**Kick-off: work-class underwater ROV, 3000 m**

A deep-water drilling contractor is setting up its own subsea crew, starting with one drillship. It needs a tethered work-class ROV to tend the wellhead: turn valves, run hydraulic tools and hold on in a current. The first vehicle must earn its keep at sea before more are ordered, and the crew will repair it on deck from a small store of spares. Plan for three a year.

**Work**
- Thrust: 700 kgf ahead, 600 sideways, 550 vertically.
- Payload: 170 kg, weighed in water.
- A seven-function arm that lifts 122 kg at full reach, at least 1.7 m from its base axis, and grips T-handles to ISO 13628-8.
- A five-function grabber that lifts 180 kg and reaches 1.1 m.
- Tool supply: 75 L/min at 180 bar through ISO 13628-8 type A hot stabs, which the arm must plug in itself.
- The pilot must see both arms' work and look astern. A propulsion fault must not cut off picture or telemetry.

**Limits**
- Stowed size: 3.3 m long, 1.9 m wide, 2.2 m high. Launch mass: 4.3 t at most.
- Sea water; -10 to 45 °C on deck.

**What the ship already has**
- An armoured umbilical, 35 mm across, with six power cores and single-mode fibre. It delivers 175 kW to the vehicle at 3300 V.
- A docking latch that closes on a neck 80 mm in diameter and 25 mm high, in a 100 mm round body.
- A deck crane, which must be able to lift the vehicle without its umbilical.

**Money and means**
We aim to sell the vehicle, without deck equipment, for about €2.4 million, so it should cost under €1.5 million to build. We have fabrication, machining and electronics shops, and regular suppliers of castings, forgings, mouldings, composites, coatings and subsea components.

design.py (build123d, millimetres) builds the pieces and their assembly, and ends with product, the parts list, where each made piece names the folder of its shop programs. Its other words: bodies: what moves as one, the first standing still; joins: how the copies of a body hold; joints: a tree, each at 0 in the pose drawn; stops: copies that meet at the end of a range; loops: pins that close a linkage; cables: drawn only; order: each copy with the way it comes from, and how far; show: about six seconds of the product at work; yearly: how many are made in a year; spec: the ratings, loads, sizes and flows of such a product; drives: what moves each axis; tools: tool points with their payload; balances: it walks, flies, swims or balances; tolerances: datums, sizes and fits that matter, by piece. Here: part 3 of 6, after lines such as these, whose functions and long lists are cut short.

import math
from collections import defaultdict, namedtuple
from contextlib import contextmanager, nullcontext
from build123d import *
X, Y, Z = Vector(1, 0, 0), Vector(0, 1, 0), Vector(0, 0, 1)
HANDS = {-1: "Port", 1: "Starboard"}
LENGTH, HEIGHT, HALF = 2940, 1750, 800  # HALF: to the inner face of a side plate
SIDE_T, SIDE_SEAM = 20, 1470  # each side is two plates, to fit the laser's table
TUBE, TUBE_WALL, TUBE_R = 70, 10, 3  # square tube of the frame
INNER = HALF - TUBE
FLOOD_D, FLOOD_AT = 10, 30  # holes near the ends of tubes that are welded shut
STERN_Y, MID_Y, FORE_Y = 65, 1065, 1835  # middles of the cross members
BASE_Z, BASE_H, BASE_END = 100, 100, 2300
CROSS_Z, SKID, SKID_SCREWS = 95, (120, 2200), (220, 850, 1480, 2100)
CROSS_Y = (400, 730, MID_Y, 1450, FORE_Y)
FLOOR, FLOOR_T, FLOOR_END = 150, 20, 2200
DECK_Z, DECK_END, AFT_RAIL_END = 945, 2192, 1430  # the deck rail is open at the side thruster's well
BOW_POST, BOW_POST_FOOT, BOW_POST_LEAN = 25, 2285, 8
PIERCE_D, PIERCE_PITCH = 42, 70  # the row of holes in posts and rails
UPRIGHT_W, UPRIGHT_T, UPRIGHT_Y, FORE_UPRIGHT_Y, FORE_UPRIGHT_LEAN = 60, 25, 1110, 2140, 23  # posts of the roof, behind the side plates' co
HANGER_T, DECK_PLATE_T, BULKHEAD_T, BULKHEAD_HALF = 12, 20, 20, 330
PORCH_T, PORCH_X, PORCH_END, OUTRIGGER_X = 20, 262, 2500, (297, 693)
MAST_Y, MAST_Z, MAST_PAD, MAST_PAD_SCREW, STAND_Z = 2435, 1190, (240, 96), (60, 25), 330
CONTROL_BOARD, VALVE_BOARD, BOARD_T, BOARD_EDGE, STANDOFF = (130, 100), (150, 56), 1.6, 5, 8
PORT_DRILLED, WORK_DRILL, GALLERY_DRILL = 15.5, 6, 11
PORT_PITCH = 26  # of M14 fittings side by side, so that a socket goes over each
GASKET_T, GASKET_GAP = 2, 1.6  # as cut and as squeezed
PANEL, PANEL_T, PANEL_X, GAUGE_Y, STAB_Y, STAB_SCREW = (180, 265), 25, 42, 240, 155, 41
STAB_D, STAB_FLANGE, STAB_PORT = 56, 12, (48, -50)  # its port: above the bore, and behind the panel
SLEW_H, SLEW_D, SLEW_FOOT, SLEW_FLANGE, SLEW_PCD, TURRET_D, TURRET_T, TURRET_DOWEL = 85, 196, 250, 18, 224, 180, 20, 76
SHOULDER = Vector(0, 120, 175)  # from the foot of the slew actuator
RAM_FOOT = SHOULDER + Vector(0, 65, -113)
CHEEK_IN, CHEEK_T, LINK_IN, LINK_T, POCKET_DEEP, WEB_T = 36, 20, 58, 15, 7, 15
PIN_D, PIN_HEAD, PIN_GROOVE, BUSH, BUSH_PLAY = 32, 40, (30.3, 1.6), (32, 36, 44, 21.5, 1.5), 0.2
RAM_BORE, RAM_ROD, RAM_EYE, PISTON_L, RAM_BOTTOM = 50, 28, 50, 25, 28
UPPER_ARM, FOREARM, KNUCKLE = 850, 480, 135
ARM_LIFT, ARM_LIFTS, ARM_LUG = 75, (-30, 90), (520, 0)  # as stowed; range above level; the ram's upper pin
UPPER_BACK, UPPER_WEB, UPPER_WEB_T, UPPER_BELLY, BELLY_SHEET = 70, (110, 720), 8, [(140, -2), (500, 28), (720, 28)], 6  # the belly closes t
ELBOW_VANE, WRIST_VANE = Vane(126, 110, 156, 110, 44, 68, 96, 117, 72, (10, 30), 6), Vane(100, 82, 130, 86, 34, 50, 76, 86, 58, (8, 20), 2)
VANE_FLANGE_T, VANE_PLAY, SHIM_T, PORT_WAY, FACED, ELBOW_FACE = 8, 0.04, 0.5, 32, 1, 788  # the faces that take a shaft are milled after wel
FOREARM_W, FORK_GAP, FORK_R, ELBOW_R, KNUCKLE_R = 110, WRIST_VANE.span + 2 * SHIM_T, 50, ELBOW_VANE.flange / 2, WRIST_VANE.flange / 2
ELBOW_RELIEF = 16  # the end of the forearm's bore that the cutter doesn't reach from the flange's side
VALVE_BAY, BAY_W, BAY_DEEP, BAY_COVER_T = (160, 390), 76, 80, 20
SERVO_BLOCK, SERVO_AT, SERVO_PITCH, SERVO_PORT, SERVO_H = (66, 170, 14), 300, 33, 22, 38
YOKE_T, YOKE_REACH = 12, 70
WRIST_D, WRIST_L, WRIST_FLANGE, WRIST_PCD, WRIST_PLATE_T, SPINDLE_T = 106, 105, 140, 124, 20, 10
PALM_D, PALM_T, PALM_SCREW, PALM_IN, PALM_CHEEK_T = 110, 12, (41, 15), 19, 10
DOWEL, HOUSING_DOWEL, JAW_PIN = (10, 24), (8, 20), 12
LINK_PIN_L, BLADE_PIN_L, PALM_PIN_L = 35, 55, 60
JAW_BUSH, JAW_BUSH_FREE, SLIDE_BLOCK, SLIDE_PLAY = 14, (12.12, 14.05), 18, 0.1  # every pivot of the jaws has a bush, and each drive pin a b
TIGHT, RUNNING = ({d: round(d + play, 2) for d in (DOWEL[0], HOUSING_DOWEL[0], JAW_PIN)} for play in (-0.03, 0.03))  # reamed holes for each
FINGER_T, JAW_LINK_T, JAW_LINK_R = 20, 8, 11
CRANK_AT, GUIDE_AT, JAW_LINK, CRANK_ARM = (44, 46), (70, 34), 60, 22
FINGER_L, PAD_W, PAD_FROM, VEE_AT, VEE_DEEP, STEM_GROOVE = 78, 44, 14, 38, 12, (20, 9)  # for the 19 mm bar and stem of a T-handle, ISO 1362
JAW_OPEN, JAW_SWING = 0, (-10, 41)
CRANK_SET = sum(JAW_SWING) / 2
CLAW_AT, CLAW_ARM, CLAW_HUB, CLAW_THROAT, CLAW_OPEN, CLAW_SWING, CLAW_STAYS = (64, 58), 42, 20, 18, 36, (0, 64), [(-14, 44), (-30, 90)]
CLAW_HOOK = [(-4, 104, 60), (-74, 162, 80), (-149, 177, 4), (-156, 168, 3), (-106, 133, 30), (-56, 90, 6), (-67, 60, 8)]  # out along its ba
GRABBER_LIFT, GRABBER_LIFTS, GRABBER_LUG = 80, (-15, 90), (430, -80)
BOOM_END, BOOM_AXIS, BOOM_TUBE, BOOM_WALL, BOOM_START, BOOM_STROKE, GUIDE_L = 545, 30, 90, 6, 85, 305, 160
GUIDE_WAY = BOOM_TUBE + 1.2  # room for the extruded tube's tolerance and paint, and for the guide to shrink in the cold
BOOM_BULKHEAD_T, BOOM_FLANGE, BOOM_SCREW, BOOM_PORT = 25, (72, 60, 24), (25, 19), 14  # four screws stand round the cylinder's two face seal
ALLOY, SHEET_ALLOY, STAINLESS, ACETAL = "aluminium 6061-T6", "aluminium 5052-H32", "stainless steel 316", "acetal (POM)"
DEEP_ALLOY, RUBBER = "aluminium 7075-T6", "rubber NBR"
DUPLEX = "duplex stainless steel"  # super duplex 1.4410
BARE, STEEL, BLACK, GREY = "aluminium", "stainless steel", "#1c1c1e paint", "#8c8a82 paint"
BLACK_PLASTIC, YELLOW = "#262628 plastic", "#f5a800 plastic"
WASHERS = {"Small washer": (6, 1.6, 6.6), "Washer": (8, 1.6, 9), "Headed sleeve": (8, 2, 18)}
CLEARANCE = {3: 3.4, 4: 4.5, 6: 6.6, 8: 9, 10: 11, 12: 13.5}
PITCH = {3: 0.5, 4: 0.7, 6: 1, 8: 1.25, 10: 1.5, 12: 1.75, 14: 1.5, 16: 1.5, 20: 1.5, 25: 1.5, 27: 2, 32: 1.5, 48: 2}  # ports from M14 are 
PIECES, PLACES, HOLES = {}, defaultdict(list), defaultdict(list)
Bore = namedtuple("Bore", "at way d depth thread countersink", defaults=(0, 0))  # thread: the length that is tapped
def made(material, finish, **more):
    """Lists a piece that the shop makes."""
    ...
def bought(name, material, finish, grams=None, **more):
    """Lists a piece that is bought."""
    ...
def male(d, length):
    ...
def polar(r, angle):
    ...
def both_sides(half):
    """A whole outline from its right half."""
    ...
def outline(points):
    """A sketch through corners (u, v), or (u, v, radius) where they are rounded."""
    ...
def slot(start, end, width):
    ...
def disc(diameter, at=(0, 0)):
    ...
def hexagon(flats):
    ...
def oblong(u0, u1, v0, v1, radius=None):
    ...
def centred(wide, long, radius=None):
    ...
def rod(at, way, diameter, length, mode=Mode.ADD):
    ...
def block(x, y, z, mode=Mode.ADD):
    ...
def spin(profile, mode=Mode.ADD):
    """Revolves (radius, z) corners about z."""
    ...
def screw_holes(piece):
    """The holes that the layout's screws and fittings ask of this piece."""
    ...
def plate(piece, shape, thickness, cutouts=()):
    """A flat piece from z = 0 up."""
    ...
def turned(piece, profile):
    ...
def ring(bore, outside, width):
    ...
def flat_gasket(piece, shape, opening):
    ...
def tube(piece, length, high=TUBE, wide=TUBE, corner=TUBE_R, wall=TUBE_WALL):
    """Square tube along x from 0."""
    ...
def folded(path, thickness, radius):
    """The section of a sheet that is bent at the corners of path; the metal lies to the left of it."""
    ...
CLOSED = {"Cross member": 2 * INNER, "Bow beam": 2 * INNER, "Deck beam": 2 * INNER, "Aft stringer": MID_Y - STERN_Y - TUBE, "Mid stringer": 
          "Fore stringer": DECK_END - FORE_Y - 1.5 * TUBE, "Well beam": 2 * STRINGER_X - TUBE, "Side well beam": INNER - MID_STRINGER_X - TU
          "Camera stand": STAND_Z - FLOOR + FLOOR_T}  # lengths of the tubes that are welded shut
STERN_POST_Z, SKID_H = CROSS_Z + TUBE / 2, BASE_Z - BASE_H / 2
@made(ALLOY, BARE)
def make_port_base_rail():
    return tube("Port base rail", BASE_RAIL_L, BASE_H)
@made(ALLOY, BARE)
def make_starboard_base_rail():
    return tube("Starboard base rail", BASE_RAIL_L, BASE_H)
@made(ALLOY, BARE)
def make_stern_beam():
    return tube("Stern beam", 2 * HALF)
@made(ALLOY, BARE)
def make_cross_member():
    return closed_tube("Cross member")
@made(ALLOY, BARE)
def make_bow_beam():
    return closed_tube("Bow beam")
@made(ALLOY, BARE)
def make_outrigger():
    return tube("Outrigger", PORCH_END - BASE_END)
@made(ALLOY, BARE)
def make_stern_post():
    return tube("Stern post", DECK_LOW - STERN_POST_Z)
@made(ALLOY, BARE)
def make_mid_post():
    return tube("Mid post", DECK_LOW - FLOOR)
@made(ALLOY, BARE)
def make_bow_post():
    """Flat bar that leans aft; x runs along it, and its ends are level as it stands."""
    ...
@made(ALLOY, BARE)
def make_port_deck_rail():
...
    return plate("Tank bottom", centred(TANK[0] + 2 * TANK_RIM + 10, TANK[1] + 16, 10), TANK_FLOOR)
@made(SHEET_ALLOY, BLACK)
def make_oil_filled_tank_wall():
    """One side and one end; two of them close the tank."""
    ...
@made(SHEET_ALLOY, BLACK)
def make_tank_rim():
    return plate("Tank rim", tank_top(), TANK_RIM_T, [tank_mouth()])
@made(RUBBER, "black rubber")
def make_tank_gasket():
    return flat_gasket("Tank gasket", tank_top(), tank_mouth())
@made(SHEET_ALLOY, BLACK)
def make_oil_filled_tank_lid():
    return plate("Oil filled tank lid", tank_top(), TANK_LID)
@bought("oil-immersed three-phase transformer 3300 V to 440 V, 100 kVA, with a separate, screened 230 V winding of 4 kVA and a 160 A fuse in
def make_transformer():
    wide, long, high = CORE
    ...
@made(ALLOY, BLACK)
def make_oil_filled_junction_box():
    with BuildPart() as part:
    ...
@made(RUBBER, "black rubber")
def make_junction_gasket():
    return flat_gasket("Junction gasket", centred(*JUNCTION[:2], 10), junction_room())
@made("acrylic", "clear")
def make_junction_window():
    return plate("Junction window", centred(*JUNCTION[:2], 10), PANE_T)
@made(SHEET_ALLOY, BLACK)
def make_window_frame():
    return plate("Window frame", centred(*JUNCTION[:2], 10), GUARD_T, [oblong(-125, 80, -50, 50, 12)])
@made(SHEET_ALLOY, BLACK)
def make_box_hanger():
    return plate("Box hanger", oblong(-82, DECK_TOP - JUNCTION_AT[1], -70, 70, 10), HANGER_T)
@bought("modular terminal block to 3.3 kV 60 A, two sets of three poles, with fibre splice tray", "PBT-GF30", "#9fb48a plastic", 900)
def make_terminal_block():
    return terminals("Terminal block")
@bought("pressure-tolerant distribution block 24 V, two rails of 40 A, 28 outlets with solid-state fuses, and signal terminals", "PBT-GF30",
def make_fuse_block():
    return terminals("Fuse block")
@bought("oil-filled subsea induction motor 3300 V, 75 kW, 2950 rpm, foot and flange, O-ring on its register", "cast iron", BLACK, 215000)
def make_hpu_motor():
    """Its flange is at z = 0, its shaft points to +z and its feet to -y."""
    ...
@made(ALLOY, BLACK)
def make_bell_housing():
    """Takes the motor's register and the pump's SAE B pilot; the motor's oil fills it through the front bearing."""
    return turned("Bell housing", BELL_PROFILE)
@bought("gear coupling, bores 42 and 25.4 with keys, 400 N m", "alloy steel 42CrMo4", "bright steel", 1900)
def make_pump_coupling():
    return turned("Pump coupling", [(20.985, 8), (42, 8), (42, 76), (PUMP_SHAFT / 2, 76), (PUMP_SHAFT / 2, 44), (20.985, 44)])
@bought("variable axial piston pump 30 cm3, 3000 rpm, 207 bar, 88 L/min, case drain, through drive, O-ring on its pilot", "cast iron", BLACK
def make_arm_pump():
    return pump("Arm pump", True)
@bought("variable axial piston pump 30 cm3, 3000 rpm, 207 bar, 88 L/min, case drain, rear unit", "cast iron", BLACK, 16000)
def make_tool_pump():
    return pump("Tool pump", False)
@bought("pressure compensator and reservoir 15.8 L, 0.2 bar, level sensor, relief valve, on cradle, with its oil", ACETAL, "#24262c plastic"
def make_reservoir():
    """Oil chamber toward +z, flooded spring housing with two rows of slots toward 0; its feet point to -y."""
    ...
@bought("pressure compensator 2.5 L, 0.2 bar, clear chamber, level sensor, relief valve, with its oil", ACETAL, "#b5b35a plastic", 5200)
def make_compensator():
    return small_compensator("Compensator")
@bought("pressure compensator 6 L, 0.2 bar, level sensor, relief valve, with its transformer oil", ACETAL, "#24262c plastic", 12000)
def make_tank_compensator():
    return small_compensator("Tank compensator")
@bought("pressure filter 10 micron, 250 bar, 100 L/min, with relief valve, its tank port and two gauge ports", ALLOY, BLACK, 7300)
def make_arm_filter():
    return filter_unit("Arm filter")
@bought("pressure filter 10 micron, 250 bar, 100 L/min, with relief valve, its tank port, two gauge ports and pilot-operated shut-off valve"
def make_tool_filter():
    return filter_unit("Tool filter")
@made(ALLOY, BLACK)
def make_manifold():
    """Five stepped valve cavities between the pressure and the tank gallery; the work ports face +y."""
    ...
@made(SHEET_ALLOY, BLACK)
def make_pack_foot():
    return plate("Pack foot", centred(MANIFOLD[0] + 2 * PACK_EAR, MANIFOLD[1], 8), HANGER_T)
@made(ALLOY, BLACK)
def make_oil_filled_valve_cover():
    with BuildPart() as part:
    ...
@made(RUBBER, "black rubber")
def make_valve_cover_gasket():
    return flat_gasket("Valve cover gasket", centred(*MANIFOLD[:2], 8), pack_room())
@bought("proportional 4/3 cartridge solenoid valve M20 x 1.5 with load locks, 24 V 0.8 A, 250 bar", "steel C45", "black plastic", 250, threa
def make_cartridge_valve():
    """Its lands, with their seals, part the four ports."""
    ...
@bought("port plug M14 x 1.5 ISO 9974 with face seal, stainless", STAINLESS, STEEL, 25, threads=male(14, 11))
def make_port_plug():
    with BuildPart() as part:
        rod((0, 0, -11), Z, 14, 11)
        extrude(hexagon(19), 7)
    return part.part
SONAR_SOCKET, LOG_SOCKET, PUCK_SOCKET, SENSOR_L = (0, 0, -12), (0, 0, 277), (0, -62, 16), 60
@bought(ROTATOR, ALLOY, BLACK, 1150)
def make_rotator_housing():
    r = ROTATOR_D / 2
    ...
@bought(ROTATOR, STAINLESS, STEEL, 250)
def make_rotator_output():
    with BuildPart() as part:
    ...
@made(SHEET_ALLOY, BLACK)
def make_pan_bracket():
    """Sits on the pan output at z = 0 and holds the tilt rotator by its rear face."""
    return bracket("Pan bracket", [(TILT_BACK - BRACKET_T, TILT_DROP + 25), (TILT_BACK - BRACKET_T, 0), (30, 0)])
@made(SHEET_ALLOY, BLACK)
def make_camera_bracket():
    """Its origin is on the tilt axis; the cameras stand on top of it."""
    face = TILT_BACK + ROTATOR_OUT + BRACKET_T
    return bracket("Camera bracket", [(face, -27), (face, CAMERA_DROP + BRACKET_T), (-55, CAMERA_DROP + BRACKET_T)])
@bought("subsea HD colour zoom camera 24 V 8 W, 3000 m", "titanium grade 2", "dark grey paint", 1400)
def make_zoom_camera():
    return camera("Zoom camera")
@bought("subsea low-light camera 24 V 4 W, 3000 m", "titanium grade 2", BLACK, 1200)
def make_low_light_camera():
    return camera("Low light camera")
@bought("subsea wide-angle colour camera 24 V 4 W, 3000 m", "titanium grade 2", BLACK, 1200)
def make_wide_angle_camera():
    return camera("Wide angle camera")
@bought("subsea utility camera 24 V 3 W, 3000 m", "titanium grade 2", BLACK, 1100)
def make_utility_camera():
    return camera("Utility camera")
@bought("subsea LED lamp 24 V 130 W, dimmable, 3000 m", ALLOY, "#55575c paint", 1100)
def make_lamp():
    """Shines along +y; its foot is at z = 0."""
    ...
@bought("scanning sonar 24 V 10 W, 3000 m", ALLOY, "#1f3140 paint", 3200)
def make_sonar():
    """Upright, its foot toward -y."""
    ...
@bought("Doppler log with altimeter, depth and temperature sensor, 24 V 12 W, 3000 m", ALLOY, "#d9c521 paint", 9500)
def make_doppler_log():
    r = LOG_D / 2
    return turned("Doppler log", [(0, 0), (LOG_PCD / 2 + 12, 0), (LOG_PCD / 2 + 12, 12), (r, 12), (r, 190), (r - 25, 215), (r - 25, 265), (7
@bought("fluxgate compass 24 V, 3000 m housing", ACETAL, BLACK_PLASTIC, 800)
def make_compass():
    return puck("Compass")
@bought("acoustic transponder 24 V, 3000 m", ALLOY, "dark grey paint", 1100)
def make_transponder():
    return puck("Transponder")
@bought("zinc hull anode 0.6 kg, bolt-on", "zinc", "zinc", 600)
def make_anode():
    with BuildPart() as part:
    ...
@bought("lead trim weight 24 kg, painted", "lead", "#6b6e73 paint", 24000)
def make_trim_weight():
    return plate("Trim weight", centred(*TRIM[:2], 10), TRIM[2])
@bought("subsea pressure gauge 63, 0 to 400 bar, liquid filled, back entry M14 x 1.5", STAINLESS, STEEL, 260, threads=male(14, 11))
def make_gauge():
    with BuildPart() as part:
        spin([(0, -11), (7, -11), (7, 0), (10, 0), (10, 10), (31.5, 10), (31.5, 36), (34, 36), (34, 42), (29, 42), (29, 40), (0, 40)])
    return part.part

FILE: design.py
@bought("subsea pressure sensor 0 to 400 bar over ambient, 24 V, RS-485, M14 x 1.5 ISO 9974, 3000 m", STAINLESS, STEEL, 180, threads=male(14, 11))
def make_pressure_sensor():
    with BuildPart() as part:
        spin([(0, -11), (7, -11), (7, 8), (9.5, 8), (9.5, SENSOR_L - 14), (7, SENSOR_L - 12), (7, SENSOR_L), (0, SENSOR_L)])
        extrude(hexagon(19), 8)
    return part.part


@bought("hot stab receptacle ISO 13628-8 type A, through bore 35 x 130, 207 bar, self-sealing, flanged, side port M27 x 2", STAINLESS, STEEL, 2400)
def make_hot_stab_receptacle():
    """Open at both ends, so that the stab is balanced and drives the water out before it; z = 0 is the panel's back."""
    up, back = STAB_PORT
    with BuildPart() as part:
        extrude(centred(STAB_D + 2, 2 * STAB_SCREW + 18, 12), STAB_FLANGE, dir=-Z)
        extrude(oblong(-20, 20, 0, up + 20, 12), -back, dir=-Z)
        rod((0, 0, back), Z, STAB_D, 145)
        spin([(0, back), (17.5, back), (17.5, back + 130), (STAB_D / 2 - 2, back + 145), (0, back + 145)], Mode.SUBTRACT)
        screw_holes("Hot stab receptacle")
    return part.part


@bought("ISO7089 M6", STAINLESS, STEEL)
def make_small_washer():
    return ring(6.4, 12, WASHERS["Small washer"][1])


@bought("ISO7089 M8", STAINLESS, STEEL)
def make_washer():
    return ring(8.4, 16, WASHERS["Washer"][1])


@bought("headed compression limiter for M8, 13 x 19, head 32 x 2, A4, blackened", STAINLESS, "blackened steel", 24)
def make_headed_sleeve():
    """Shorter than the thinnest side plate; as the plastic settles under its head, it comes to bear on the frame."""
    head, end = WASHERS["Headed sleeve"][1], 1 - SIDE_T
    return turned("Headed sleeve", [(4.2, end), (6.5, end), (6.5, 0), (16, 0), (16, head), (4.2, head)])


def make_screw(d, length):
    """ISO 4762."""
    head, key = {3: (5.5, 2.5), 4: (7, 3), 6: (10, 5), 8: (13, 6), 10: (16, 8), 12: (18, 10)}[d]
    with BuildPart() as part:
        spin([(0, -length), (0.42 * d, -length), (d / 2, 0.08 * d - length), (d / 2, 0), (head / 2, 0), (head / 2, 0.9 * d), (0.45 * head, d), (0, d)])
        extrude(Pos(0, 0, 0.45 * d) * hexagon(key), d, mode=Mode.SUBTRACT)
    return part.part


def make_countersunk_screw(d, length):
    """ISO 10642."""
    with BuildPart() as part:
        spin([(0, -length), (0.42 * d, -length), (d / 2, 0.08 * d - length), (d / 2, -0.62 * d), (1.12 * d, 0), (0, 0)])
        extrude(hexagon({6: 4, 8: 5, 10: 6, 12: 8}[d]), 0.44 * d, dir=-Z, mode=Mode.SUBTRACT)
    return part.part


def make_button_screw(d, length):
    """ISO 7380."""
    head, high, key = 1.75 * d, 0.55 * d, {6: 4, 8: 5, 10: 6}[d]
    with BuildPart() as part:
        spin([(0, -length), (0.42 * d, -length), (d / 2, 0.08 * d - length), (d / 2, 0), (head / 2, 0), (head / 2, 0.15 * high), (0.4 * head, 0.62 * high), (0.23 * head, high), (0, high)])
        extrude(Pos(0, 0, 0.35 * high) * hexagon(key), d, mode=Mode.SUBTRACT)
    return part.part


# ================================================================ both arms: slew, turret, shoulder ram, wrist
SLEW = "hydraulic vane slew actuator 1200 N m at 207 bar, crossed-roller bearing 120 x 180 x 25 (100 kN, 7400 N m of tilt), resolver, lock valves"
SLEW_PORT, SLEW_PLUG_Z = (PORT_PITCH / 2, -SLEW_D / 2 - 18, 46), 27
TURRET_SCREWS = [(-72, -22), (-72, 22), (72, -22), (72, 22), (0, -68), (0, 68)]


def dowel_holes(apart, z, way):
    """A hole and a radial slot, so that two dowels take torque and nothing else."""
    for opening in (disc(RUNNING[DOWEL[0]], (apart / 2, 0)), slot((-apart / 2 - 1, 0), (1 - apart / 2, 0), RUNNING[DOWEL[0]])):
        extrude(Pos(0, 0, z) * opening, DOWEL[1] / 2 + 2, dir=way, mode=Mode.SUBTRACT)


@bought(SLEW, "titanium grade 2", GREY, 9200)
def make_slew_housing():
    with BuildPart() as part:
        spin([(0, 0), (SLEW_FOOT / 2, 0), (SLEW_FOOT / 2, SLEW_FLANGE), (SLEW_D / 2, SLEW_FLANGE), (SLEW_D / 2, SLEW_H - 23), (60.05, SLEW_H - 23), (60.05, 45), (75.05, 45), (75.05, 11.9), (0, 11.9)])
        block((-PORT_PITCH, PORT_PITCH), (SLEW_PORT[1], -90), (SLEW_FLANGE, SLEW_H - 26))
        screw_holes("Slew housing")
    return part.part


@bought(SLEW, "titanium grade 2", GREY, 5800)
def make_slew_rotor():
    with BuildPart() as part:
        spin([(0, 12), (75, 12), (75, 44.9), (60, 44.9), (60, SLEW_H - 22), (SLEW_D / 2, SLEW_H - 22), (SLEW_D / 2, SLEW_H), (0, SLEW_H)])
        dowel_holes(2 * TURRET_DOWEL, SLEW_H, -Z)
        screw_holes("Slew rotor")
    return part.part


@made(ALLOY, GREY)
def make_turret_base():
    return plate("Turret base", disc(TURRET_D), TURRET_T)


@made(ALLOY, GREY)
def make_turret_cheek():
    """x runs forward from the slew axis, y up from the actuator's foot."""
    foot, top, (_, y, z), (_, ram_y, ram_z) = SLEW_H + TURRET_T, SHOULDER.Z + 50, SHOULDER, RAM_FOOT
    shape = outline([(-60, foot), (TURRET_D / 2 + 26, foot, 60), (ram_y - 25, ram_z - 32, 25), (ram_y + 55, ram_z - 32, 30), (y + 15, top, 40), (10, top, 40), (-60, foot + 25, 10)])
    return plate("Turret cheek", shape, CHEEK_T, [disc(BUSH[1], (y, z)), disc(PIN_D, (ram_y, ram_z))])


@bought("fabric-reinforced composite bearing bush for sea water, 32/36, bored 32.2, 20 long under its collar, 90 N/mm2 in motion", "phenolic laminate", "dark grey plastic", 8)
def make_shoulder_bush():
    """Drawn free: its bore closes as it is pressed in, and again as it swells."""
    bore, outside, flange, length, lip = BUSH
    r = (bore + BUSH_PLAY) / 2
    return turned("Shoulder bush", [(r, -lip), (flange / 2, -lip), (flange / 2, 0), (outside / 2 + 0.04, 0), (outside / 2 + 0.04, length - lip), (r, length - lip)])


def pin_profile(grip):
    """Headed, with a groove for a circlip DIN 471."""
    return stepped(-4, [(PIN_HEAD, 0), (PIN_D - 0.04, grip + 0.2), (PIN_GROOVE[0], grip + 0.2 + PIN_GROOVE[1]), (PIN_D - 0.04, grip + 5)])


LONG_GRIP, SHORT_GRIP = 2 * (LINK_IN + LINK_T), 2 * (CHEEK_IN + CHEEK_T)


@made(STAINLESS, STEEL)
def make_long_pin():
    return turned("Long pin", pin_profile(LONG_GRIP))


@made(STAINLESS, STEEL)
def make_short_pin():
    return turned("Short pin", pin_profile(SHORT_GRIP))


@bought("shaft circlip DIN 471 32 x 1.5, groove 30.3 x 1.6", "stainless spring steel 301", STEEL, 4, flexible=True)
def make_pin_circlip():
    """Drawn a little closer than the groove's floor, which it grips."""
    return circlip(PIN_GROOVE[0] - 0.08, 37.5, 1.5)


def ram_head(lug, lift):
    """Where the ram's upper pin lies, seen from the slew actuator's foot."""
    return (Pos(SHOULDER) * Rot(lift, 0, 0) * Pos(0, *lug)).position


def ram_lengths(lug, lifts):
    return [(ram_head(lug, lift) - RAM_FOOT).length for lift in lifts]


RAM_PORT, RAM_PLUG = (20, 40, 110), 22  # the encoder's plug stands so far beyond a port


def ram_barrel(piece, lug, lifts):
    """Along z from the middle of its eye, whose axis is x."""
    shut, full = ram_lengths(lug, lifts)
    gland = RAM_BOTTOM + PISTON_L + full - shut
    with BuildPart() as part:
        spin([(0, 0), (RAM_EYE / 2 - 2, 0), (RAM_BORE / 2 + 5, RAM_BOTTOM - 4), (RAM_BORE / 2 + 5, gland + 25), (RAM_BORE / 2, gland + 30), (RAM_ROD / 2 + 0.05, gland + 30), (RAM_ROD / 2 + 0.05, gland),
              (RAM_BORE / 2, gland), (RAM_BORE / 2, RAM_BOTTOM), (0, RAM_BOTTOM)])
        rod((0.6 - CHEEK_IN, 0, 0), X, RAM_EYE, 2 * CHEEK_IN - 1.2)
        block((-RAM_PORT[0], RAM_PORT[0]), (RAM_BORE / 2 + 1, RAM_PORT[1] + 12), (RAM_PORT[2] - 18, RAM_PORT[2] + 32))  # lock valves, with a port each side
        rod((-CHEEK_IN, 0, 0), X, PIN_D + 0.05, 2 * CHEEK_IN, Mode.SUBTRACT)
        screw_holes(piece)
    return part.part


def ram_rod(lug, lifts):
    """Down from the middle of its eye."""
    end = RAM_BOTTOM - ram_lengths(lug, lifts)[0]
    with BuildPart() as part:
        spin([(0, end), (RAM_BORE / 2 - 0.05, end), (RAM_BORE / 2 - 0.05, end + PISTON_L), (RAM_ROD / 2, end + PISTON_L), (RAM_ROD / 2, 0), (0, 0)])
        rod((0.3 - LINK_IN, 0, 0), X, RAM_EYE, 2 * LINK_IN - 0.6)
        rod((-LINK_IN, 0, 0), X, PIN_D + 0.05, 2 * LINK_IN, Mode.SUBTRACT)
    return part.part


ARM_RAM = "subsea hydraulic cylinder 50/28 x 224, 207 bar, bushed cross tubes, position encoder, lock valves"
GRABBER_RAM = "subsea hydraulic cylinder 50/28 x 205, 207 bar, bushed cross tubes, position encoder, lock valves"


@bought(ARM_RAM, "titanium grade 2", GREY, 2600)
def make_arm_cylinder():
    return ram_barrel("Arm cylinder", ARM_LUG, ARM_LIFTS)


@bought(ARM_RAM, STAINLESS, "chrome", 2900)
def make_arm_cylinder_rod():
    return ram_rod(ARM_LUG, ARM_LIFTS)


@bought(GRABBER_RAM, "titanium grade 2", GREY, 2400)
def make_grabber_cylinder():
    return ram_barrel("Grabber cylinder", GRABBER_LUG, GRABBER_LIFTS)


@bought(GRABBER_RAM, STAINLESS, "chrome", 2600)
def make_grabber_cylinder_rod():
    return ram_rod(GRABBER_LUG, GRABBER_LIFTS)


def link_plate(piece, side, shape, pockets, pins, seat=None):
    """A pocketed flank, its outer face at z = 0; x runs along the link, and the left one is the right one's mirror image."""
    with BuildPart() as part:
        extrude(shape, LINK_T, dir=-Z)
        for pocket in pockets:
            extrude(outline([(*corner, 7) for corner in pocket]), POCKET_DEEP, dir=-Z, mode=Mode.SUBTRACT)
        for pin in pins:
            rod((*pin, 0), -Z, PIN_D, LINK_T, Mode.SUBTRACT)
        if seat:
            extrude(Pos(0, 0, -LINK_T) * seat, FACED, mode=Mode.SUBTRACT)
        if side < 0:
            mirror(about=Plane.XZ, mode=Mode.REPLACE)
        screw_holes(piece)
    return part.part


def upper_arm_flank():
    return outline([(-45, -44, 43), (170, -44, 200), (ARM_LUG[0], -62, 200), (UPPER_ARM + 64, -62, 60), (UPPER_ARM + 64, UPPER_BACK, 60), (70, UPPER_BACK, 100), (-45, 42, 43)])


def elbow_seat():
    return oblong(ELBOW_FACE, UPPER_ARM + 80, -UPPER_BACK - 15, UPPER_BACK + 15, 10)


def upper_arm_plate(piece, side):
    pockets = [[(a, -30), (b - 25, -30), (b, 36), (a + 25, 36)] for a, b in ((50, 200), (190, 340), (330, 480), (550, 670), (660, 785))]
    return link_plate(piece, side, upper_arm_flank(), pockets, [(0, 0), ARM_LUG], elbow_seat())


@made(ALLOY, GREY)
def make_left_upper_arm():
    return upper_arm_plate("Left upper arm", -1)


@made(ALLOY, GREY)
def make_right_upper_arm():
    return upper_arm_plate("Right upper arm", 1)


@made(SHEET_ALLOY, GREY)
def make_upper_arm_web():
    return plate("Upper arm web", oblong(-LINK_IN, LINK_IN, *UPPER_WEB), UPPER_WEB_T)


@made(SHEET_ALLOY, GREY)
def make_upper_arm_belly():
    with BuildPart() as part:
        extrude(Plane.YZ * folded(UPPER_BELLY, BELLY_SHEET, 2 * BELLY_SHEET), LINK_IN, both=True)
    return part.part


def vane_housing(piece, size):
    """It slips into its link up to the flange, whose radial slots take torque and nothing else; no hole of its fastening comes near the chamber."""
    r, end, hub, neck, wall = (size.outside - VANE_PLAY) / 2, size.wide / 2, size.hub / 2 + 0.05, size.shaft / 2 + 0.05, size.vane / 2
    inside = [(hub, end), (hub, wall + 1.9), (neck, wall + 1.9), (neck, wall), (size.chamber / 2, wall)]
    dowel_r = (size.outside + size.flange) / 4
    with BuildPart() as part:
        spin([(r - 1, -end), (r, 2 - end), (r, end - VANE_FLANGE_T), (size.flange / 2, end - VANE_FLANGE_T), (size.flange / 2, end), *inside, *((u, -z) for u, z in reversed(inside))])
        with BuildSketch(Plane.XY.offset(end)):
            with PolarLocations(dowel_r, size.dowels, 90):
                add(slot((-1, 0), (1, 0), RUNNING[HOUSING_DOWEL[0]]))
        extrude(amount=-VANE_FLANGE_T, mode=Mode.SUBTRACT)
        screw_holes(piece)
    return part.part


def vane_shaft(piece, size):
    """Each end has an oil port, and takes screws and two dowels; the vane and its stop are left out"""
    r, neck, end = size.hub / 2, size.vane / 2 + 2, size.span / 2
    with BuildPart() as part:
        spin([(0, -end), (r - 0.5, -end), (r, 0.5 - end), (r, -neck), (size.shaft / 2, -neck), (size.shaft / 2, neck), (r, neck), (r, end - 0.5), (r - 0.5, end), (0, end)])
        for side in (-1, 1):
            dowel_holes(size.circle, side * end, -Z * side)
        screw_holes(piece)
    return part.part


def shim(piece, size):
    """The thickness is picked at assembly, so that the screws draw no cheek across air."""
    return plate(piece, disc(size.hub), SHIM_T, [disc(PORT_WAY), *(disc(DOWEL[0] + 1, (side * size.circle / 2, 0)) for side in (-1, 1))])


@made(STAINLESS, STEEL)
def make_elbow_shim():
    return shim("Elbow shim", ELBOW_VANE)


@made(STAINLESS, STEEL)
def make_wrist_shim():
    return shim("Wrist shim", WRIST_VANE)


# A single vane gives pressure x length x (chamber^2 - shaft^2) / 8: 1790 and 810 N m before friction.
ELBOW_UNIT = "flanged hydraulic vane actuator cartridge 126 x 110, 1500 N m at 207 bar, taper roller bearings, resolver, lock valves"
WRIST_UNIT = "flanged hydraulic vane actuator cartridge 100 x 82, 700 N m at 207 bar, bearings, resolver, lock valves"


@bought(ELBOW_UNIT, "titanium grade 2", GREY, 3000)
def make_elbow_actuator():
    return vane_housing("Elbow actuator", ELBOW_VANE)


@bought(ELBOW_UNIT, STAINLESS, STEEL, 2900)
def make_elbow_shaft():
    return vane_shaft("Elbow shaft", ELBOW_VANE)


@bought(WRIST_UNIT, "titanium grade 2", GREY, 1600)
def make_wrist_actuator():
    return vane_housing("Wrist actuator", WRIST_VANE)


@bought(WRIST_UNIT, STAINLESS, STEEL, 1400)
def make_wrist_actuator_shaft():
    return vane_shaft("Wrist actuator shaft", WRIST_VANE)


def forearm_flank():
    half = FOREARM_W / 2
    return outline([(-ELBOW_R, -ELBOW_R, ELBOW_R - 1), (30, -ELBOW_R, 60), (135, -half, 100), (FOREARM + FORK_R, -half, half - 1), (FOREARM + FORK_R, half, half - 1), (135, half, 100), (30, ELBOW_R, 60), (-ELBOW_R, ELBOW_R, ELBOW_R - 1)])


def flange_seat(end):
    return oblong(-end - 15, end, -end - 15, end + 15, 10)


def vane_bore(size, plane):
    """Through the link, with a lead-in under the cartridge's flange."""
    r, seat = size.outside / 2, size.wide / 2 - VANE_FLANGE_T
    revolve(plane.location * (Plane.XZ * outline([(0, -size.wide / 2), (r, -size.wide / 2), (r, seat - 1), (r + 1, seat), (0, seat)])), Axis(plane.origin, plane.z_dir), mode=Mode.SUBTRACT)


def valve_bay():
    return oblong(-BAY_W / 2, BAY_W / 2, *VALVE_BAY, 14)


def fork_gap():
    return oblong(-FORK_GAP / 2, FORK_GAP / 2, FOREARM - KNUCKLE_R - 8, FOREARM + FORK_R + 25, 10)


@made(ALLOY, GREY)
def make_forearm():
    """From the elbow's bore to the wrist's fork, with an oil-filled bay for four servo valves."""
    with BuildPart() as part:
        extrude(Plane.YZ * forearm_flank(), FOREARM_W / 2, both=True)
        extrude(Plane.YZ.offset(FOREARM_W / 2) * flange_seat(ELBOW_R + 2), VANE_FLANGE_T, dir=-X, mode=Mode.SUBTRACT)
        vane_bore(ELBOW_VANE, Plane.YZ)
        rod((-FOREARM_W / 2, 0, 0), X, ELBOW_VANE.outside + 2, ELBOW_RELIEF, Mode.SUBTRACT)
        extrude(fork_gap(), ELBOW_R, both=True, mode=Mode.SUBTRACT)
        extrude(Pos(0, 0, FOREARM_W / 2) * valve_bay(), BAY_DEEP, dir=-Z, mode=Mode.SUBTRACT)
        screw_holes("Forearm")
    return part.part


def bay_cover():
    return oblong(1 - FOREARM_W / 2, FOREARM_W / 2 - 1, VALVE_BAY[0] - 15, VALVE_BAY[1] + 17, 8)

@made(RUBBER, "black rubber")
def make_forearm_gasket():
    return flat_gasket("Forearm gasket", bay_cover(), valve_bay())


@made(SHEET_ALLOY, GREY)
def make_forearm_cover():
    """The servo valves hang under it, and their ports lead through it to the hoses."""
    return plate("Forearm cover", bay_cover(), BAY_COVER_T)


@bought("servo valve block, four stations, 24 V, 207 bar, 4 L/min, O-ring ports in its base", ALLOY, "#c9a227 paint", 1700)
def make_servo_valve_block():
    with BuildPart() as part:
        extrude(centred(*SERVO_BLOCK[:2], 8), SERVO_BLOCK[2])
        with GridLocations(0, SERVO_PITCH, 1, 4):
            Box(40, 30, SERVO_H, align=(Align.CENTER, Align.CENTER, Align.MIN))
        for x, y in board_holes(VALVE_BOARD):
            rod((y, x, 0), Z, 9, SERVO_H)
        screw_holes("Servo valve block")
    return part.part


@made(ALLOY, GREY)
def make_knuckle():
    """Holds the pitch actuator along x and the yaw actuator along z."""
    r, half = KNUCKLE_R, WRIST_VANE.wide / 2 - VANE_FLANGE_T
    with BuildPart() as part:
        extrude(Plane.YZ * outline([(-r, -r, r - 0.5), (KNUCKLE / 2, -r), (KNUCKLE / 2, r), (-r, r, r - 0.5)]), half, both=True)
        extrude(outline([(-r, KNUCKLE + r, r - 0.5), (-r, KNUCKLE / 2), (r, KNUCKLE / 2), (r, KNUCKLE + r, r - 0.5)]), half, both=True)
        for plane in (Plane.YZ, Plane((0, KNUCKLE, 0))):
            vane_bore(WRIST_VANE, plane)
        screw_holes("Knuckle")
    return part.part


def yoke_seat():
    return oblong(-60, 60, -60, YOKE_REACH - YOKE_T, 10)


@made(SHEET_ALLOY, GREY)
def make_yoke_cheek():
    """z = 0 is its outer face."""
    with BuildPart() as part:
        extrude(outline([(-38, YOKE_REACH), (-45, -45, 42), (45, -45, 42), (38, YOKE_REACH)]), YOKE_T, dir=Z)
        extrude(Pos(0, 0, YOKE_T) * yoke_seat(), FACED, dir=-Z, mode=Mode.SUBTRACT)
        screw_holes("Yoke cheek")
    return part.part


@made(SHEET_ALLOY, GREY)
def make_yoke_plate():
    return plate("Yoke plate", disc(WRIST_FLANGE + 4), WRIST_PLATE_T)


def jaw_stroke(lever, swing):
    return 2 * lever * math.sin(math.radians(swing[1] - swing[0]) / 2)


JAW_STROKE, CLAW_STROKE, JAW_BORE, JAW_ROD = jaw_stroke(CRANK_ARM, JAW_SWING), jaw_stroke(CLAW_ARM, CLAW_SWING), 45, 20  # the rod side shuts the jaw: 26.4 kN
JAW_WRIST, CLAW_WRIST = (f"hydraulic wrist: gerotor motor 205 N m with resolver, rotary union and jaw cylinder {JAW_BORE}/{JAW_ROD} x {stroke:.0f}, 207 bar, lock valves for roll and jaw in its port block"
                         for stroke in (JAW_STROKE, CLAW_STROKE))
SPINDLE_FACE = WRIST_L + SPINDLE_T
CROSSHEAD_DROP, CROSSHEAD_TOP, CROSSHEAD_CORE = 26, 34, 19  # from the line of its pins to its foot, and to the screw's head; its width between the slots
WRIST_BLOCK, WRIST_FACE = (50, 24, 92), -72  # the port block, which holds the lock valves: width, from and to; its face
WRIST_PORTS = {(use, s): (s * PORT_PITCH / 2, WRIST_FACE, 53 + PORT_PITCH * k) for k, use in enumerate(("roll", "jaw")) for s in (-1, 1)}
WRIST_PLUG = (0, WRIST_FACE, 32)
PISTON_Z = 52  # the piston's underside when the crosshead is level with the pivots


def wrist_motor(piece):
    r = WRIST_D / 2
    with BuildPart() as part:
        spin([(0, 12), (12, 12), (12, 0), (WRIST_FLANGE / 2, 0), (WRIST_FLANGE / 2, 12), (r, 12), (r, WRIST_L - 12), (36.05, WRIST_L - 12), (36.05, 50), (42.05, 50), (42.05, 19.9), (0, 19.9)])
        block((-WRIST_BLOCK[0] / 2, WRIST_BLOCK[0] / 2), (WRIST_FACE, 8 - r), WRIST_BLOCK[1:])
        screw_holes(piece)
    return part.part


def wrist_spindle(piece, stroke):
    low, high, gland = PISTON_Z - stroke / 2, PISTON_Z + 15 + stroke / 2, JAW_ROD / 2 + 0.05
    return turned(piece, [(0, 20), (42, 20), (42, 49.9), (36, 49.9), (36, WRIST_L - 11), (WRIST_D / 2, WRIST_L - 11), (WRIST_D / 2, SPINDLE_FACE), (gland, SPINDLE_FACE), (gland, high),
                          (JAW_BORE / 2, high), (JAW_BORE / 2, low), (0, low)])


def jaw_piston(piece, pivot_at):
    """z = 0 is the rod's end, onto which the crosshead is screwed; a 17 mm spanner holds it by its flats."""
    foot, r = PISTON_Z - (SPINDLE_FACE + pivot_at[1] - CROSSHEAD_DROP), JAW_BORE / 2 - 0.05
    with BuildPart() as part:
        spin([(0, foot), (r, foot), (r, foot + 15), (JAW_ROD / 2, foot + 15), (JAW_ROD / 2, 0), (0, 0)])
        for flat in ((8.5, JAW_ROD), (-JAW_ROD, -8.5)):
            block((-JAW_ROD, JAW_ROD), flat, (-8, 0), Mode.SUBTRACT)
        screw_holes(piece)
    return part.part


@bought(JAW_WRIST, "titanium grade 2", "#55554f paint", 3700)
def make_jaw_wrist_motor():
    return wrist_motor("Jaw wrist motor")


@bought(JAW_WRIST, "titanium grade 2", GREY, 2200)
def make_jaw_wrist_spindle():
    return wrist_spindle("Jaw wrist spindle", JAW_STROKE)


@bought(JAW_WRIST, STAINLESS, "chrome", 340)
def make_jaw_piston():
    return jaw_piston("Jaw piston", CRANK_AT)


@bought(CLAW_WRIST, "titanium grade 2", "#55554f paint", 3700)
def make_claw_wrist_motor():
    return wrist_motor("Claw wrist motor")


@bought(CLAW_WRIST, "titanium grade 2", GREY, 2000)
def make_claw_wrist_spindle():
    return wrist_spindle("Claw wrist spindle", CLAW_STROKE)


@bought(CLAW_WRIST, STAINLESS, "chrome", 370)
def make_claw_piston():
    return jaw_piston("Claw piston", CLAW_AT)


@made(STAINLESS, GREY)
def make_palm_flange():
    return plate("Palm flange", disc(PALM_D), PALM_T, [disc(32)])


PIN_TIGHT, PIN_RUNNING, BUSH_SEAT = TIGHT[JAW_PIN], JAW_PIN + 0.08, JAW_BUSH  # the seat is H7, ISO 3547; the bushes are drawn as they are before they are pressed in


def palm_cheek(piece, pivots):
    """x across the jaw, y along the tool."""
    reach, top = (max(at) + 15 for at in zip(*pivots))
    shape = outline(both_sides([(44, PALM_T), (reach, pivots[-1][1] - 15, 8), (reach, top - 12, 8), (reach - 14, top, 8)]))
    return plate(piece, shape, PALM_CHEEK_T, [disc(PIN_TIGHT, (side * u, w)) for u, w in pivots for side in (-1, 1)])


@made(STAINLESS, GREY)
def make_jaw_cheek():
    return palm_cheek("Jaw cheek", [CRANK_AT, GUIDE_AT])


@made(STAINLESS, GREY)
def make_claw_cheek():
    return palm_cheek("Claw cheek", [CLAW_AT])


def crosshead(piece, pivot_at, lever, swing):
    """Its open slots lie on y = 0 and take the slide blocks of the levers' pins."""
    end, slot_side = round(pivot_at[0] - polar(lever, (swing[1] - swing[0]) / 2)[0] + SLIDE_BLOCK / 2 + 1), (SLIDE_BLOCK + SLIDE_PLAY) / 2
    foot = [(FINGER_T / 2, -CROSSHEAD_DROP), (FINGER_T / 2 + 3, 3.5 - CROSSHEAD_DROP, 6), (end, 8 - CROSSHEAD_DROP, 3)]
    notch = [(end, -slot_side), (CROSSHEAD_CORE / 2, -slot_side, 5.5), (CROSSHEAD_CORE / 2, slot_side, 5.5), (end, slot_side)]
    return plate(piece, outline(both_sides([*foot, *notch, (end, CROSSHEAD_DROP - 8, 3), (FINGER_T / 2 + 2, CROSSHEAD_TOP)])), FINGER_T)


@made("phosphor bronze", "bronze")
def make_slide_block():
    """Turns on a drive pin and bears flat in the crosshead's slot, with about 50 N/mm2 at full grip."""
    return plate("Slide block", centred(SLIDE_BLOCK, SLIDE_BLOCK, 2.5), FINGER_T, [disc(PIN_RUNNING)])


def jaw_bush(long):
    return bought(f"wrapped bush ISO 3547 {JAW_PIN} x {JAW_BUSH} x {long}, wall series D (12.04 to 12.11 when fitted), bronze-backed POM, greased, for sea water, 140 N/mm2 in slow motion", "phosphor bronze", "bronze", round(0.33 * long))


@jaw_bush(JAW_LINK_T)
def make_link_bush():
    return ring(*JAW_BUSH_FREE, JAW_LINK_T)


@jaw_bush(FINGER_T)
def make_finger_bush():
    return ring(*JAW_BUSH_FREE, FINGER_T)


@made(DUPLEX, STEEL)
def make_jaw_crosshead():
    return crosshead("Jaw crosshead", CRANK_AT, CRANK_ARM, JAW_SWING)


@made(DUPLEX, STEEL)
def make_claw_crosshead():
    return crosshead("Claw crosshead", CLAW_AT, CLAW_ARM, CLAW_SWING)


CRANK_TIP = polar(CRANK_ARM, 180 + CRANK_SET)


def link_bar(start, end):
    return slot(start, end, 2 * JAW_LINK_R)


def tapered_bar(start, end, r0, r1):
    """Two eyes and the tangents between them."""
    run = Vector(*end) - Vector(*start)
    heading, spread = math.degrees(math.atan2(run.Y, run.X)), math.degrees(math.acos((r0 - r1) / run.length))
    corners = [tuple(Vector(*at) + Vector(*polar(r, heading + side * spread)))[:2] for at, r, side in ((start, r0, 1), (end, r1, 1), (end, r1, -1), (start, r0, -1))]
    with BuildSketch() as sketch:
        add([disc(2 * r0, start), disc(2 * r1, end), outline(corners)])
    return sketch.sketch


@made(STAINLESS, GREY)
def make_jaw_crank():
    with BuildSketch() as shape:
        add([link_bar((0, 0), (0, JAW_LINK)), link_bar((0, 0), CRANK_TIP), link_bar(CRANK_TIP, (0, JAW_LINK / 2))])
    return plate("Jaw crank", shape.sketch, JAW_LINK_T, [disc(BUSH_SEAT), disc(PIN_TIGHT, (0, JAW_LINK)), disc(PIN_TIGHT, CRANK_TIP)])


@made(STAINLESS, GREY)
def make_jaw_link():
    return plate("Jaw link", link_bar((0, 0), (0, JAW_LINK)), JAW_LINK_T, [disc(BUSH_SEAT), disc(PIN_TIGHT, (0, JAW_LINK))])


FINGER_FACE = -(CRANK_AT[0] + JAW_LINK * math.sin(math.radians(JAW_SWING[0]))) + 0.1
GUIDE_STEP = (GUIDE_AT[0] - CRANK_AT[0], GUIDE_AT[1] - CRANK_AT[1])


def finger_flank():
    back, vee = GUIDE_STEP[0] + 13, [(FINGER_FACE, VEE_AT + VEE_DEEP), (FINGER_FACE + VEE_DEEP, VEE_AT, 6), (FINGER_FACE, VEE_AT - VEE_DEEP)]
    return outline([(FINGER_FACE, 8), (-8, -13, 6), (back, GUIDE_STEP[1] - 16, 11), (back, 8, 20), (FINGER_FACE + 18, FINGER_L, 4), (FINGER_FACE, FINGER_L), *vee])


def finger_root():
    return oblong(FINGER_FACE - 10, GUIDE_STEP[0] + 23, GUIDE_STEP[1] - 26, PAD_FROM, 7)


def stem_groove():
    return Plane.YZ.offset(FINGER_FACE) * oblong(VEE_AT - 7, FINGER_L + 10, -STEM_GROOVE[0] / 2, STEM_GROOVE[0] / 2, 7)


@made(STAINLESS, GREY)
def make_jaw_finger():
    """Its origin is the crank's pin. The vees grip a handle's bar 3 before the faces meet, and the groove leaves its stem free."""
    with BuildPart() as part:
        extrude(finger_flank(), PAD_W / 2, both=True)
        for side in (-1, 1):
            extrude(Pos(0, 0, side * FINGER_T / 2) * finger_root(), PAD_W, dir=Z * side, mode=Mode.SUBTRACT)
        extrude(stem_groove(), STEM_GROOVE[1], dir=X, mode=Mode.SUBTRACT)
        with Locations((0, 0), GUIDE_STEP):
            Hole(BUSH_SEAT / 2)
    return part.part


CLAW_TIP = polar(CLAW_ARM, 180 + sum(CLAW_SWING) / 2)


def claw_plate(piece, lever, hook):
    """Its origin is the pivot. It is drawn shut: the hooks then cross, and their vees close on a bar of 14."""
    with BuildSketch() as shape:
        if lever:
            add([tapered_bar((0, 0), CLAW_TIP, CLAW_HUB, JAW_LINK_R), tapered_bar((0, 0), CLAW_STAYS[1], CLAW_HUB, JAW_LINK_R + 2)])
        if hook:
            add(outline([*CLAW_HOOK, *([(-12, 10), (CLAW_HUB - 2, 0)] if lever else [(-20, 30, 10), (2, 32, 10)])]))
        if lever:  # the throat, between the lever's arms and under the hook's heel
            fillet([shape.vertices().sort_by_distance((-CLAW_HUB, v, 0))[0] for v in ((0, CLAW_HUB) if hook else (0,))], CLAW_THROAT)
    holes = [disc(BUSH_SEAT), disc(PIN_TIGHT, CLAW_TIP)] * lever
    return plate(piece, shape.sketch, JAW_LINK_T, [*holes, *(disc(PIN_TIGHT, stay) for stay in CLAW_STAYS)])


@made(STAINLESS, GREY)
def make_claw_finger():
    return claw_plate("Claw finger", True, True)


@made(STAINLESS, GREY)
def make_claw_lever():
    return claw_plate("Claw lever", True, False)


@made(STAINLESS, GREY)
def make_claw_blade():
    """Two stand outside the levers, and pass the other side's fingers."""
    return claw_plate("Claw blade", False, True)


def dowel(d, length):
    return turned("", [(0, 0), (d / 2 - 1, 0), (d / 2, 1), (d / 2, length - 1), (d / 2 - 1, length), (0, length)])


def duplex_dowel(d, length):
    return bought(f"dowel pin ISO 2338 {d} m6 x {length}, super duplex 1.4410, ground", "duplex stainless steel", STEEL, round(0.0061 * d * d * length))


PULLING_THREAD = (6, 10)


@bought("pull dowel ISO 8733 10 m6 x 24 with M6 thread, super duplex 1.4410, ground", "duplex stainless steel", STEEL, 12,
        threads=[{"male": False, "d": PULLING_THREAD[0], "pitch": PITCH[PULLING_THREAD[0]], "from": [0, 0, DOWEL[1]], "to": [0, 0, DOWEL[1] - PULLING_THREAD[1]]}])
def make_flange_dowel():
    """Its thread looks outward, and a screw draws it when the joint is taken apart."""
    with BuildPart() as part:
        add(dowel(*DOWEL))
        rod((0, 0, DOWEL[1]), -Z, *PULLING_THREAD, Mode.SUBTRACT)
    return part.part


@duplex_dowel(*HOUSING_DOWEL)
def make_housing_dowel():
    return dowel(*HOUSING_DOWEL)


@duplex_dowel(JAW_PIN, LINK_PIN_L)
def make_link_dowel():
    return dowel(JAW_PIN, LINK_PIN_L)


@duplex_dowel(JAW_PIN, BLADE_PIN_L)
def make_blade_dowel():
    return dowel(JAW_PIN, BLADE_PIN_L)


@duplex_dowel(JAW_PIN, PALM_PIN_L)
def make_palm_dowel():
    return dowel(JAW_PIN, PALM_PIN_L)


# ---------------------------------------------------------------- the grabber's boom
BOOM_BACK = BOOM_AXIS + LINK_IN


def boom_plate(piece, side):
    top = BOOM_BACK + WEB_T
    shape = outline([(-45, -44, 43), (110, -44, 100), (305, -112, 60), (BOOM_END - 15, -112, 30), (BOOM_END, -20, 30), (BOOM_END, top, 8), (20, top, 30), (-45, 30, 43)])
    pockets = [[(a, 8), (b - 35, 8), (b, 70), (a + 35, 70)] for a, b in ((85, 190), (170, 275), (255, 360), (340, 445), (425, 525))]
    pockets += [[(50, -28), (120, -28), (275, -84), (240, -6), (50, -6)], [(258, -6), (300, -96), (385, -96), (365, -6)]]
    return link_plate(piece, side, shape, pockets, [(0, 0), GRABBER_LUG])


@made(ALLOY, GREY)
def make_left_boom_plate():
    return boom_plate("Left boom plate", -1)


@made(ALLOY, GREY)
def make_right_boom_plate():
    return boom_plate("Right boom plate", 1)


@made(SHEET_ALLOY, GREY)
def make_boom_web():
    return plate("Boom web", oblong(-LINK_IN, LINK_IN, 55, BOOM_END), WEB_T)


@made(SHEET_ALLOY, GREY)
def make_guide_keeper():
    """With the web, it shuts the guide in and takes the inner boom's load."""
    return plate("Guide keeper", oblong(-LINK_IN, LINK_IN, BOOM_END - GUIDE_L, BOOM_END), WEB_T)


@made(ALLOY, GREY)
def make_boom_bulkhead():
    """x across, y from the boom's axis toward its back."""
    return plate("Boom bulkhead", oblong(-LINK_IN, LINK_IN, -BOOM_AXIS, LINK_IN), BOOM_BULKHEAD_T)


@made(ACETAL, BLACK_PLASTIC)
def make_boom_guide():
    return plate("Boom guide", centred(2 * LINK_IN, 2 * LINK_IN), GUIDE_L, [centred(GUIDE_WAY, GUIDE_WAY, 10)])


INNER_BOOM_L = BOOM_END + 5 - BOOM_START


@made(ALLOY, GREY)
def make_inner_boom():
    return tube("Inner boom", INNER_BOOM_L, BOOM_TUBE, BOOM_TUBE, 10, BOOM_WALL)


@made(SHEET_ALLOY, GREY)
def make_boom_end_plate():
    return plate("Boom end plate", disc(WRIST_FLANGE + 4), WRIST_PLATE_T)


BOOM_RAM = "subsea hydraulic cylinder 40/22 x 305, 207 bar, rear flange with 4 x M10 and O-ring ports, self-aligning rod coupling, position encoder, lock valves"
BOOM_RAM_L = INNER_BOOM_L + 5


@bought(BOOM_RAM, "titanium grade 2", GREY, 1850)
def make_boom_cylinder():
    gland = 22 + PISTON_L + BOOM_STROKE
    with BuildPart() as part:
        extrude(centred(*BOOM_FLANGE[:2], 6), BOOM_FLANGE[2])
        rod((0, 0, 0), Z, 48, gland + 28)
        spin([(0, 22), (20, 22), (20, gland), (11.05, gland), (11.05, gland + 28), (0, gland + 28)], Mode.SUBTRACT)
        screw_holes("Boom cylinder")
    return part.part


@bought(BOOM_RAM, STAINLESS, "chrome", 1800)
def make_boom_cylinder_rod():
    return turned("Boom cylinder rod", [(0, 22), (19.95, 22), (19.95, 22 + PISTON_L), (11, 22 + PISTON_L), (11, BOOM_RAM_L - 45), (20, BOOM_RAM_L - 45), (20, BOOM_RAM_L), (0, BOOM_RAM_L)])


# ================================================================ layout
BODIES, JOINS, JOINTS, LOOPS, STOPS, DRIVES, TOOLS, STEPS = defaultdict(list, frame=[]), [], [], [], [], [], [], [[]]
WHERE, BUTTON, FLUSH = {}, "Button screw", "Countersunk screw"
SCREW_STANDARDS = {"Screw": "ISO4762", BUTTON: "ISO7380", FLUSH: "ISO10642"}


def numbers(vector):
    return [round(v, 4) + 0.0 for v in vector]


def pose(origin=(0, 0, 0), z=Z, x=None):
    return Plane(origin=origin, z_dir=z, x_dir=x).location


def kind(copy):
    return copy.rpartition("-")[0]


def join(how, copy, *others):
    JOINS.extend([copy, other, how] for other in others)

class Site:
    """A local frame on one body, in which copies are placed, drilled and screwed."""

    def __init__(self, place=Location(), body="frame"):
        self.place, self.body = place, body

    def on(self, place=Location(), body=None):
        return Site(self.place * place, body or self.body)

    def point(self, at):
        return (self.place * Pos(Vector(at))).position

    def way(self, along):
        return self.point(along) - self.point((0, 0, 0))

    def approach(self, come, travel):
        if isinstance(come, list):
            return {"path": [numbers(self.way(move)) for move in come]}
        return {"from": numbers(self.way(come).normalized()), "travel": travel}

    def put(self, piece, place=Location(), come=Z, travel=300, body=None, also=False, **step):
        """Places a copy as the next step of the assembly, or also in the last one."""
        PLACES[piece].append(self.place * place)
        copy = f"{piece}-{len(PLACES[piece])}"
        WHERE[copy] = PLACES[piece][-1]
        BODIES[body or self.body].append(copy)
        if also:
            STEPS[-1][-1]["put"].append(copy)
        else:
            STEPS[-1].append({"put": [copy], **(step or self.approach(come, travel))})
        return copy

    @contextmanager
    def aside(self, name, come=Z, travel=300):
        """What is put within is built on the bench and brought in as one."""
        STEPS.append([])
        yield
        steps = STEPS.pop()
        STEPS[-1] += [{"group": name, "steps": steps}, {"put": [f"@{name}"], **self.approach(come, travel)}]

    def drill(self, copy, at, way, d, depth, thread=0, countersink=0):
        if copy is None:  # a gap, or a hole that the piece has of itself
            return
        own = Site(WHERE[copy].inverse() * self.place)
        new = Bore(tuple(round(v, 3) + 0.0 for v in own.point(at)), tuple(round(v, 8) + 0.0 for v in own.way(way)), d, depth, thread, countersink)
        holes = HOLES[kind(copy)]
        for old in holes:
            ends = [Vector(old.at)] + [Vector(old.at) + Vector(old.way) * old.depth] * (not thread)
            if old.d == d and any((end - Vector(new.at)).length < 0.02 for end in ends) and abs(Vector(old.way).dot(Vector(new.way))) > 0.999:
                if old.depth >= depth:
                    return
                holes.remove(old)
        holes.append(new)

    def screws(self, d, length, points, way, through, into, head="Screw", sunk=0, out=(), lock="thread lock"):
        """A4 screws with their heads at points, sunk so deep; through lists each copy that they pass, with its thickness.

        out: the further moves, in the hull's frame, that take them clear of what stands round them."""
        piece = f"{head} M{d}x{length}, {lock}"
        PIECES[piece] = {"bought": f"{SCREW_STANDARDS[head]} M{d}x{length}", "material": STAINLESS, "finish": STEEL}
        for k, at in enumerate(points):
            way_in = {"path": [numbers(move) for move in (self.way(-way * (length + 5)), *out)]} if out else {}
            self.put(piece, pose(at, -way), -way, length + sunk + 5, also=k > 0, **way_in)
            if head == FLUSH:
                self.drill(through[0][0], Vector(at) - way * sunk, way, CLEARANCE[d], through[0][1] + sunk, countersink=round(2.24 * d + 2 * sunk, 2))
            elif sunk:
                self.drill(through[0][0], Vector(at) - way * sunk, way, 1.5 * d + 3, sunk)
            grip = 0
            for copy, thickness in through:
                squeeze = GASKET_T - GASKET_GAP if copy and PIECES[kind(copy)]["material"] == RUBBER else 0
                self.drill(copy if grip or head != FLUSH else None, Vector(at) + way * (grip - squeeze / 2), way, CLEARANCE[d], round(thickness + squeeze, 3))
                grip += thickness
            thread = length - grip + 1.5 * PITCH[d]
            self.drill(into, Vector(at) + way * grip, way, d, thread + 3 * PITCH[d], thread)

    def screws_on_plastic(self, washer, length, points, way, through, into):
        """Button screws with a washer or sleeve under each head."""
        (d, thick, hole), (plastic, deep) = WASHERS[washer], through[0]
        for k, at in enumerate(points):
            self.put(washer, pose(at, -way), -way, 30, also=k > 0)
            self.drill(plastic, at, way, hole, deep)
        self.screws(d, length, [Vector(at) - way * thick for at in points], way, [(None, thick + deep), *through[1:]], into, BUTTON)

    def earth(self, at, into):
        """A screw of its own for an earth lead's ring terminal, on bare metal."""
        thick = WASHERS["Small washer"][1]
        self.put("Small washer", Pos(at), travel=20)
        self.screws(6, 12, [Vector(at) + Z * thick], -Z, [(None, thick)], into, lock="earth")

    def gasket(self, piece, z):
        """Drawn as it is cut, amid the gap to which the cover's screws squeeze it; gives its layer."""
        return self.put(piece, Pos(0, 0, z - (GASKET_T - GASKET_GAP) / 2), travel=60), GASKET_GAP

    def fitting(self, piece, at, way, into, reach):
        """Screws a connector, fitting or standoff into its port, which is drilled on to reach."""
        stud = PIECES[piece]["threads"][0]
        self.drill(into, at, way, stud["d"], reach, 2 - stud["to"][2])
        return self.put(piece, pose(at, -way), -way, 20 - stud["to"][2])

    def port(self, piece, at, way, into, d, reach):
        """A fitting in a shallow port, from which a finer drilling leads on."""
        self.drill(into, at, way, d, reach)
        return self.fitting(piece, at, way, into, PORT_DRILLED)

    def joint(self, name, form, moves, axis, limits=None, at=(0, 0, 0), on=None, **more):
        limits = {"range": [round(limit, 2) for limit in limits]} if limits else {}
        JOINTS.append({"name": name, "type": form, "on": on or self.body, "moves": moves, "at": numbers(self.point(at)), "axis": numbers(self.way(axis)), **limits, **more})


def drive(joint, by, rated, peak, speed, brake=False):
    DRIVES.append({"joint": joint, "by": list(by), "rated": rated, "peak": peak, "speed": speed, "brake": brake})


def travel_stops(joint, limits, barrel, piston):
    STOPS.extend({"joint": joint, "at": round(limit, 2), "between": [piston, barrel]} for limit in limits)


def less(limits, now):
    return [limit - now for limit in limits]


hull, SIDES = Site(), (-1, 1)


def member(piece, start, along, come=Z, up=Z):
    copy = hull.put(piece, pose(start, up, along), come, 400)
    for run in (FLOOD_AT, CLOSED[piece] - FLOOD_AT) if piece in CLOSED else ():
        hull.drill(copy, Vector(start) + along * run - up * TUBE / 2, up, FLOOD_D, TUBE)
    return copy


# ---------------------------------------------------------------- 1. the frame is welded (MIG, in a jig)
stern_beam = member("Stern beam", (-HALF, STERN_Y, CROSS_Z), X)
base_rail = {s: member(f"{HANDS[s]} base rail", (s * (HALF - TUBE / 2), STERN_Y + TUBE / 2, BASE_Z), Y) for s in SIDES}
join("weld", stern_beam, *base_rail.values())
cross_members = [member("Cross member", (-INNER, y, CROSS_Z), X) for y in CROSS_Y]
bow_beam = member("Bow beam", (-INNER, BASE_END - TUBE / 2, CROSS_Z), X)
for beam in (*cross_members, bow_beam):
    join("weld", beam, *base_rail.values())
outriggers = {s: [member("Outrigger", (s * x, BASE_END, CROSS_Z), Y) for x in OUTRIGGER_X] for s in SIDES}
join("weld", bow_beam, *outriggers[-1], *outriggers[1])
floor = hull.put("Floor plate", Pos(0, 0, FLOOR - FLOOR_T))
join("weld", floor, *cross_members)
porch = {s: hull.put(piece, Pos(0, 0, FLOOR - FLOOR_T)) for s, piece in ((-1, "Grabber porch"), (1, "Arm porch"))}
camera_stand = member("Camera stand", (0, BASE_END - TUBE / 2, FLOOR - FLOOR_T), Z, up=Y)
low_foot = hull.put("Camera foot", Pos(0, BASE_END - TUBE / 2, STAND_Z))
join("weld", camera_stand, bow_beam, low_foot)
stern_post, mid_post, bow_post, deck_rail, fore_rail, transom = {}, {}, {}, {}, {}, {}
BOW_POST_WAY, FORE_UPRIGHT_WAY = Vector(0, *polar(1, 90 + BOW_POST_LEAN)), Vector(0, *polar(1, 90 - FORE_UPRIGHT_LEAN))
for s in SIDES:
    x = s * (HALF - TUBE / 2)
    join("weld", porch[s], bow_beam, *outriggers[s])
    stern_post[s] = member("Stern post", (x, STERN_Y, STERN_POST_Z), Z, up=X * s)
    mid_post[s] = member("Mid post", (x, MID_Y, FLOOR), Z, up=X * s)
    bow_post[s] = member("Bow post", (x, BOW_POST_FOOT, FLOOR), BOW_POST_WAY, up=X)
    for k in range(11):
        hull.drill(stern_post[s], (x, STERN_Y - TUBE / 2, 180 + PIERCE_PITCH * k), Y, PIERCE_D, TUBE)
    for k in range(10):
        hull.drill(mid_post[s], (x, MID_Y - TUBE / 2, 215 + PIERCE_PITCH * k), Y, PIERCE_D, TUBE)
    transom[s] = member(f"{HANDS[s]} transom", (s * HALF, STERN_Y, DECK_Z), -X * s)
    deck_rail[s] = member(f"{HANDS[s]} deck rail", (x, STERN_Y + TUBE / 2, DECK_Z), Y)
    fore_rail[s] = member("Fore deck rail", (x, FORE_Y - TUBE / 2 if s > 0 else DECK_END, DECK_Z), Y * s)
    join("weld", stern_post[s], stern_beam, transom[s])
    join("weld", base_rail[s], mid_post[s], bow_post[s])
    join("weld", deck_rail[s], transom[s], mid_post[s])
    join("weld", fore_rail[s], bow_post[s])
bulkheads = [hull.put("Bulkhead", pose((0, y, 0), -Y, X)) for y in (MID_Y + TUBE / 2, FORE_Y - TUBE / 2 + BULKHEAD_T)]
deck_beams = [member("Deck beam", (-INNER, y, DECK_Z), X) for y in (MID_Y, FORE_Y)]
for beam, bulkhead, rails in zip(deck_beams, bulkheads, (deck_rail, fore_rail)):
    join("weld", beam, bulkhead, *rails.values())
    join("weld", bulkhead, floor)
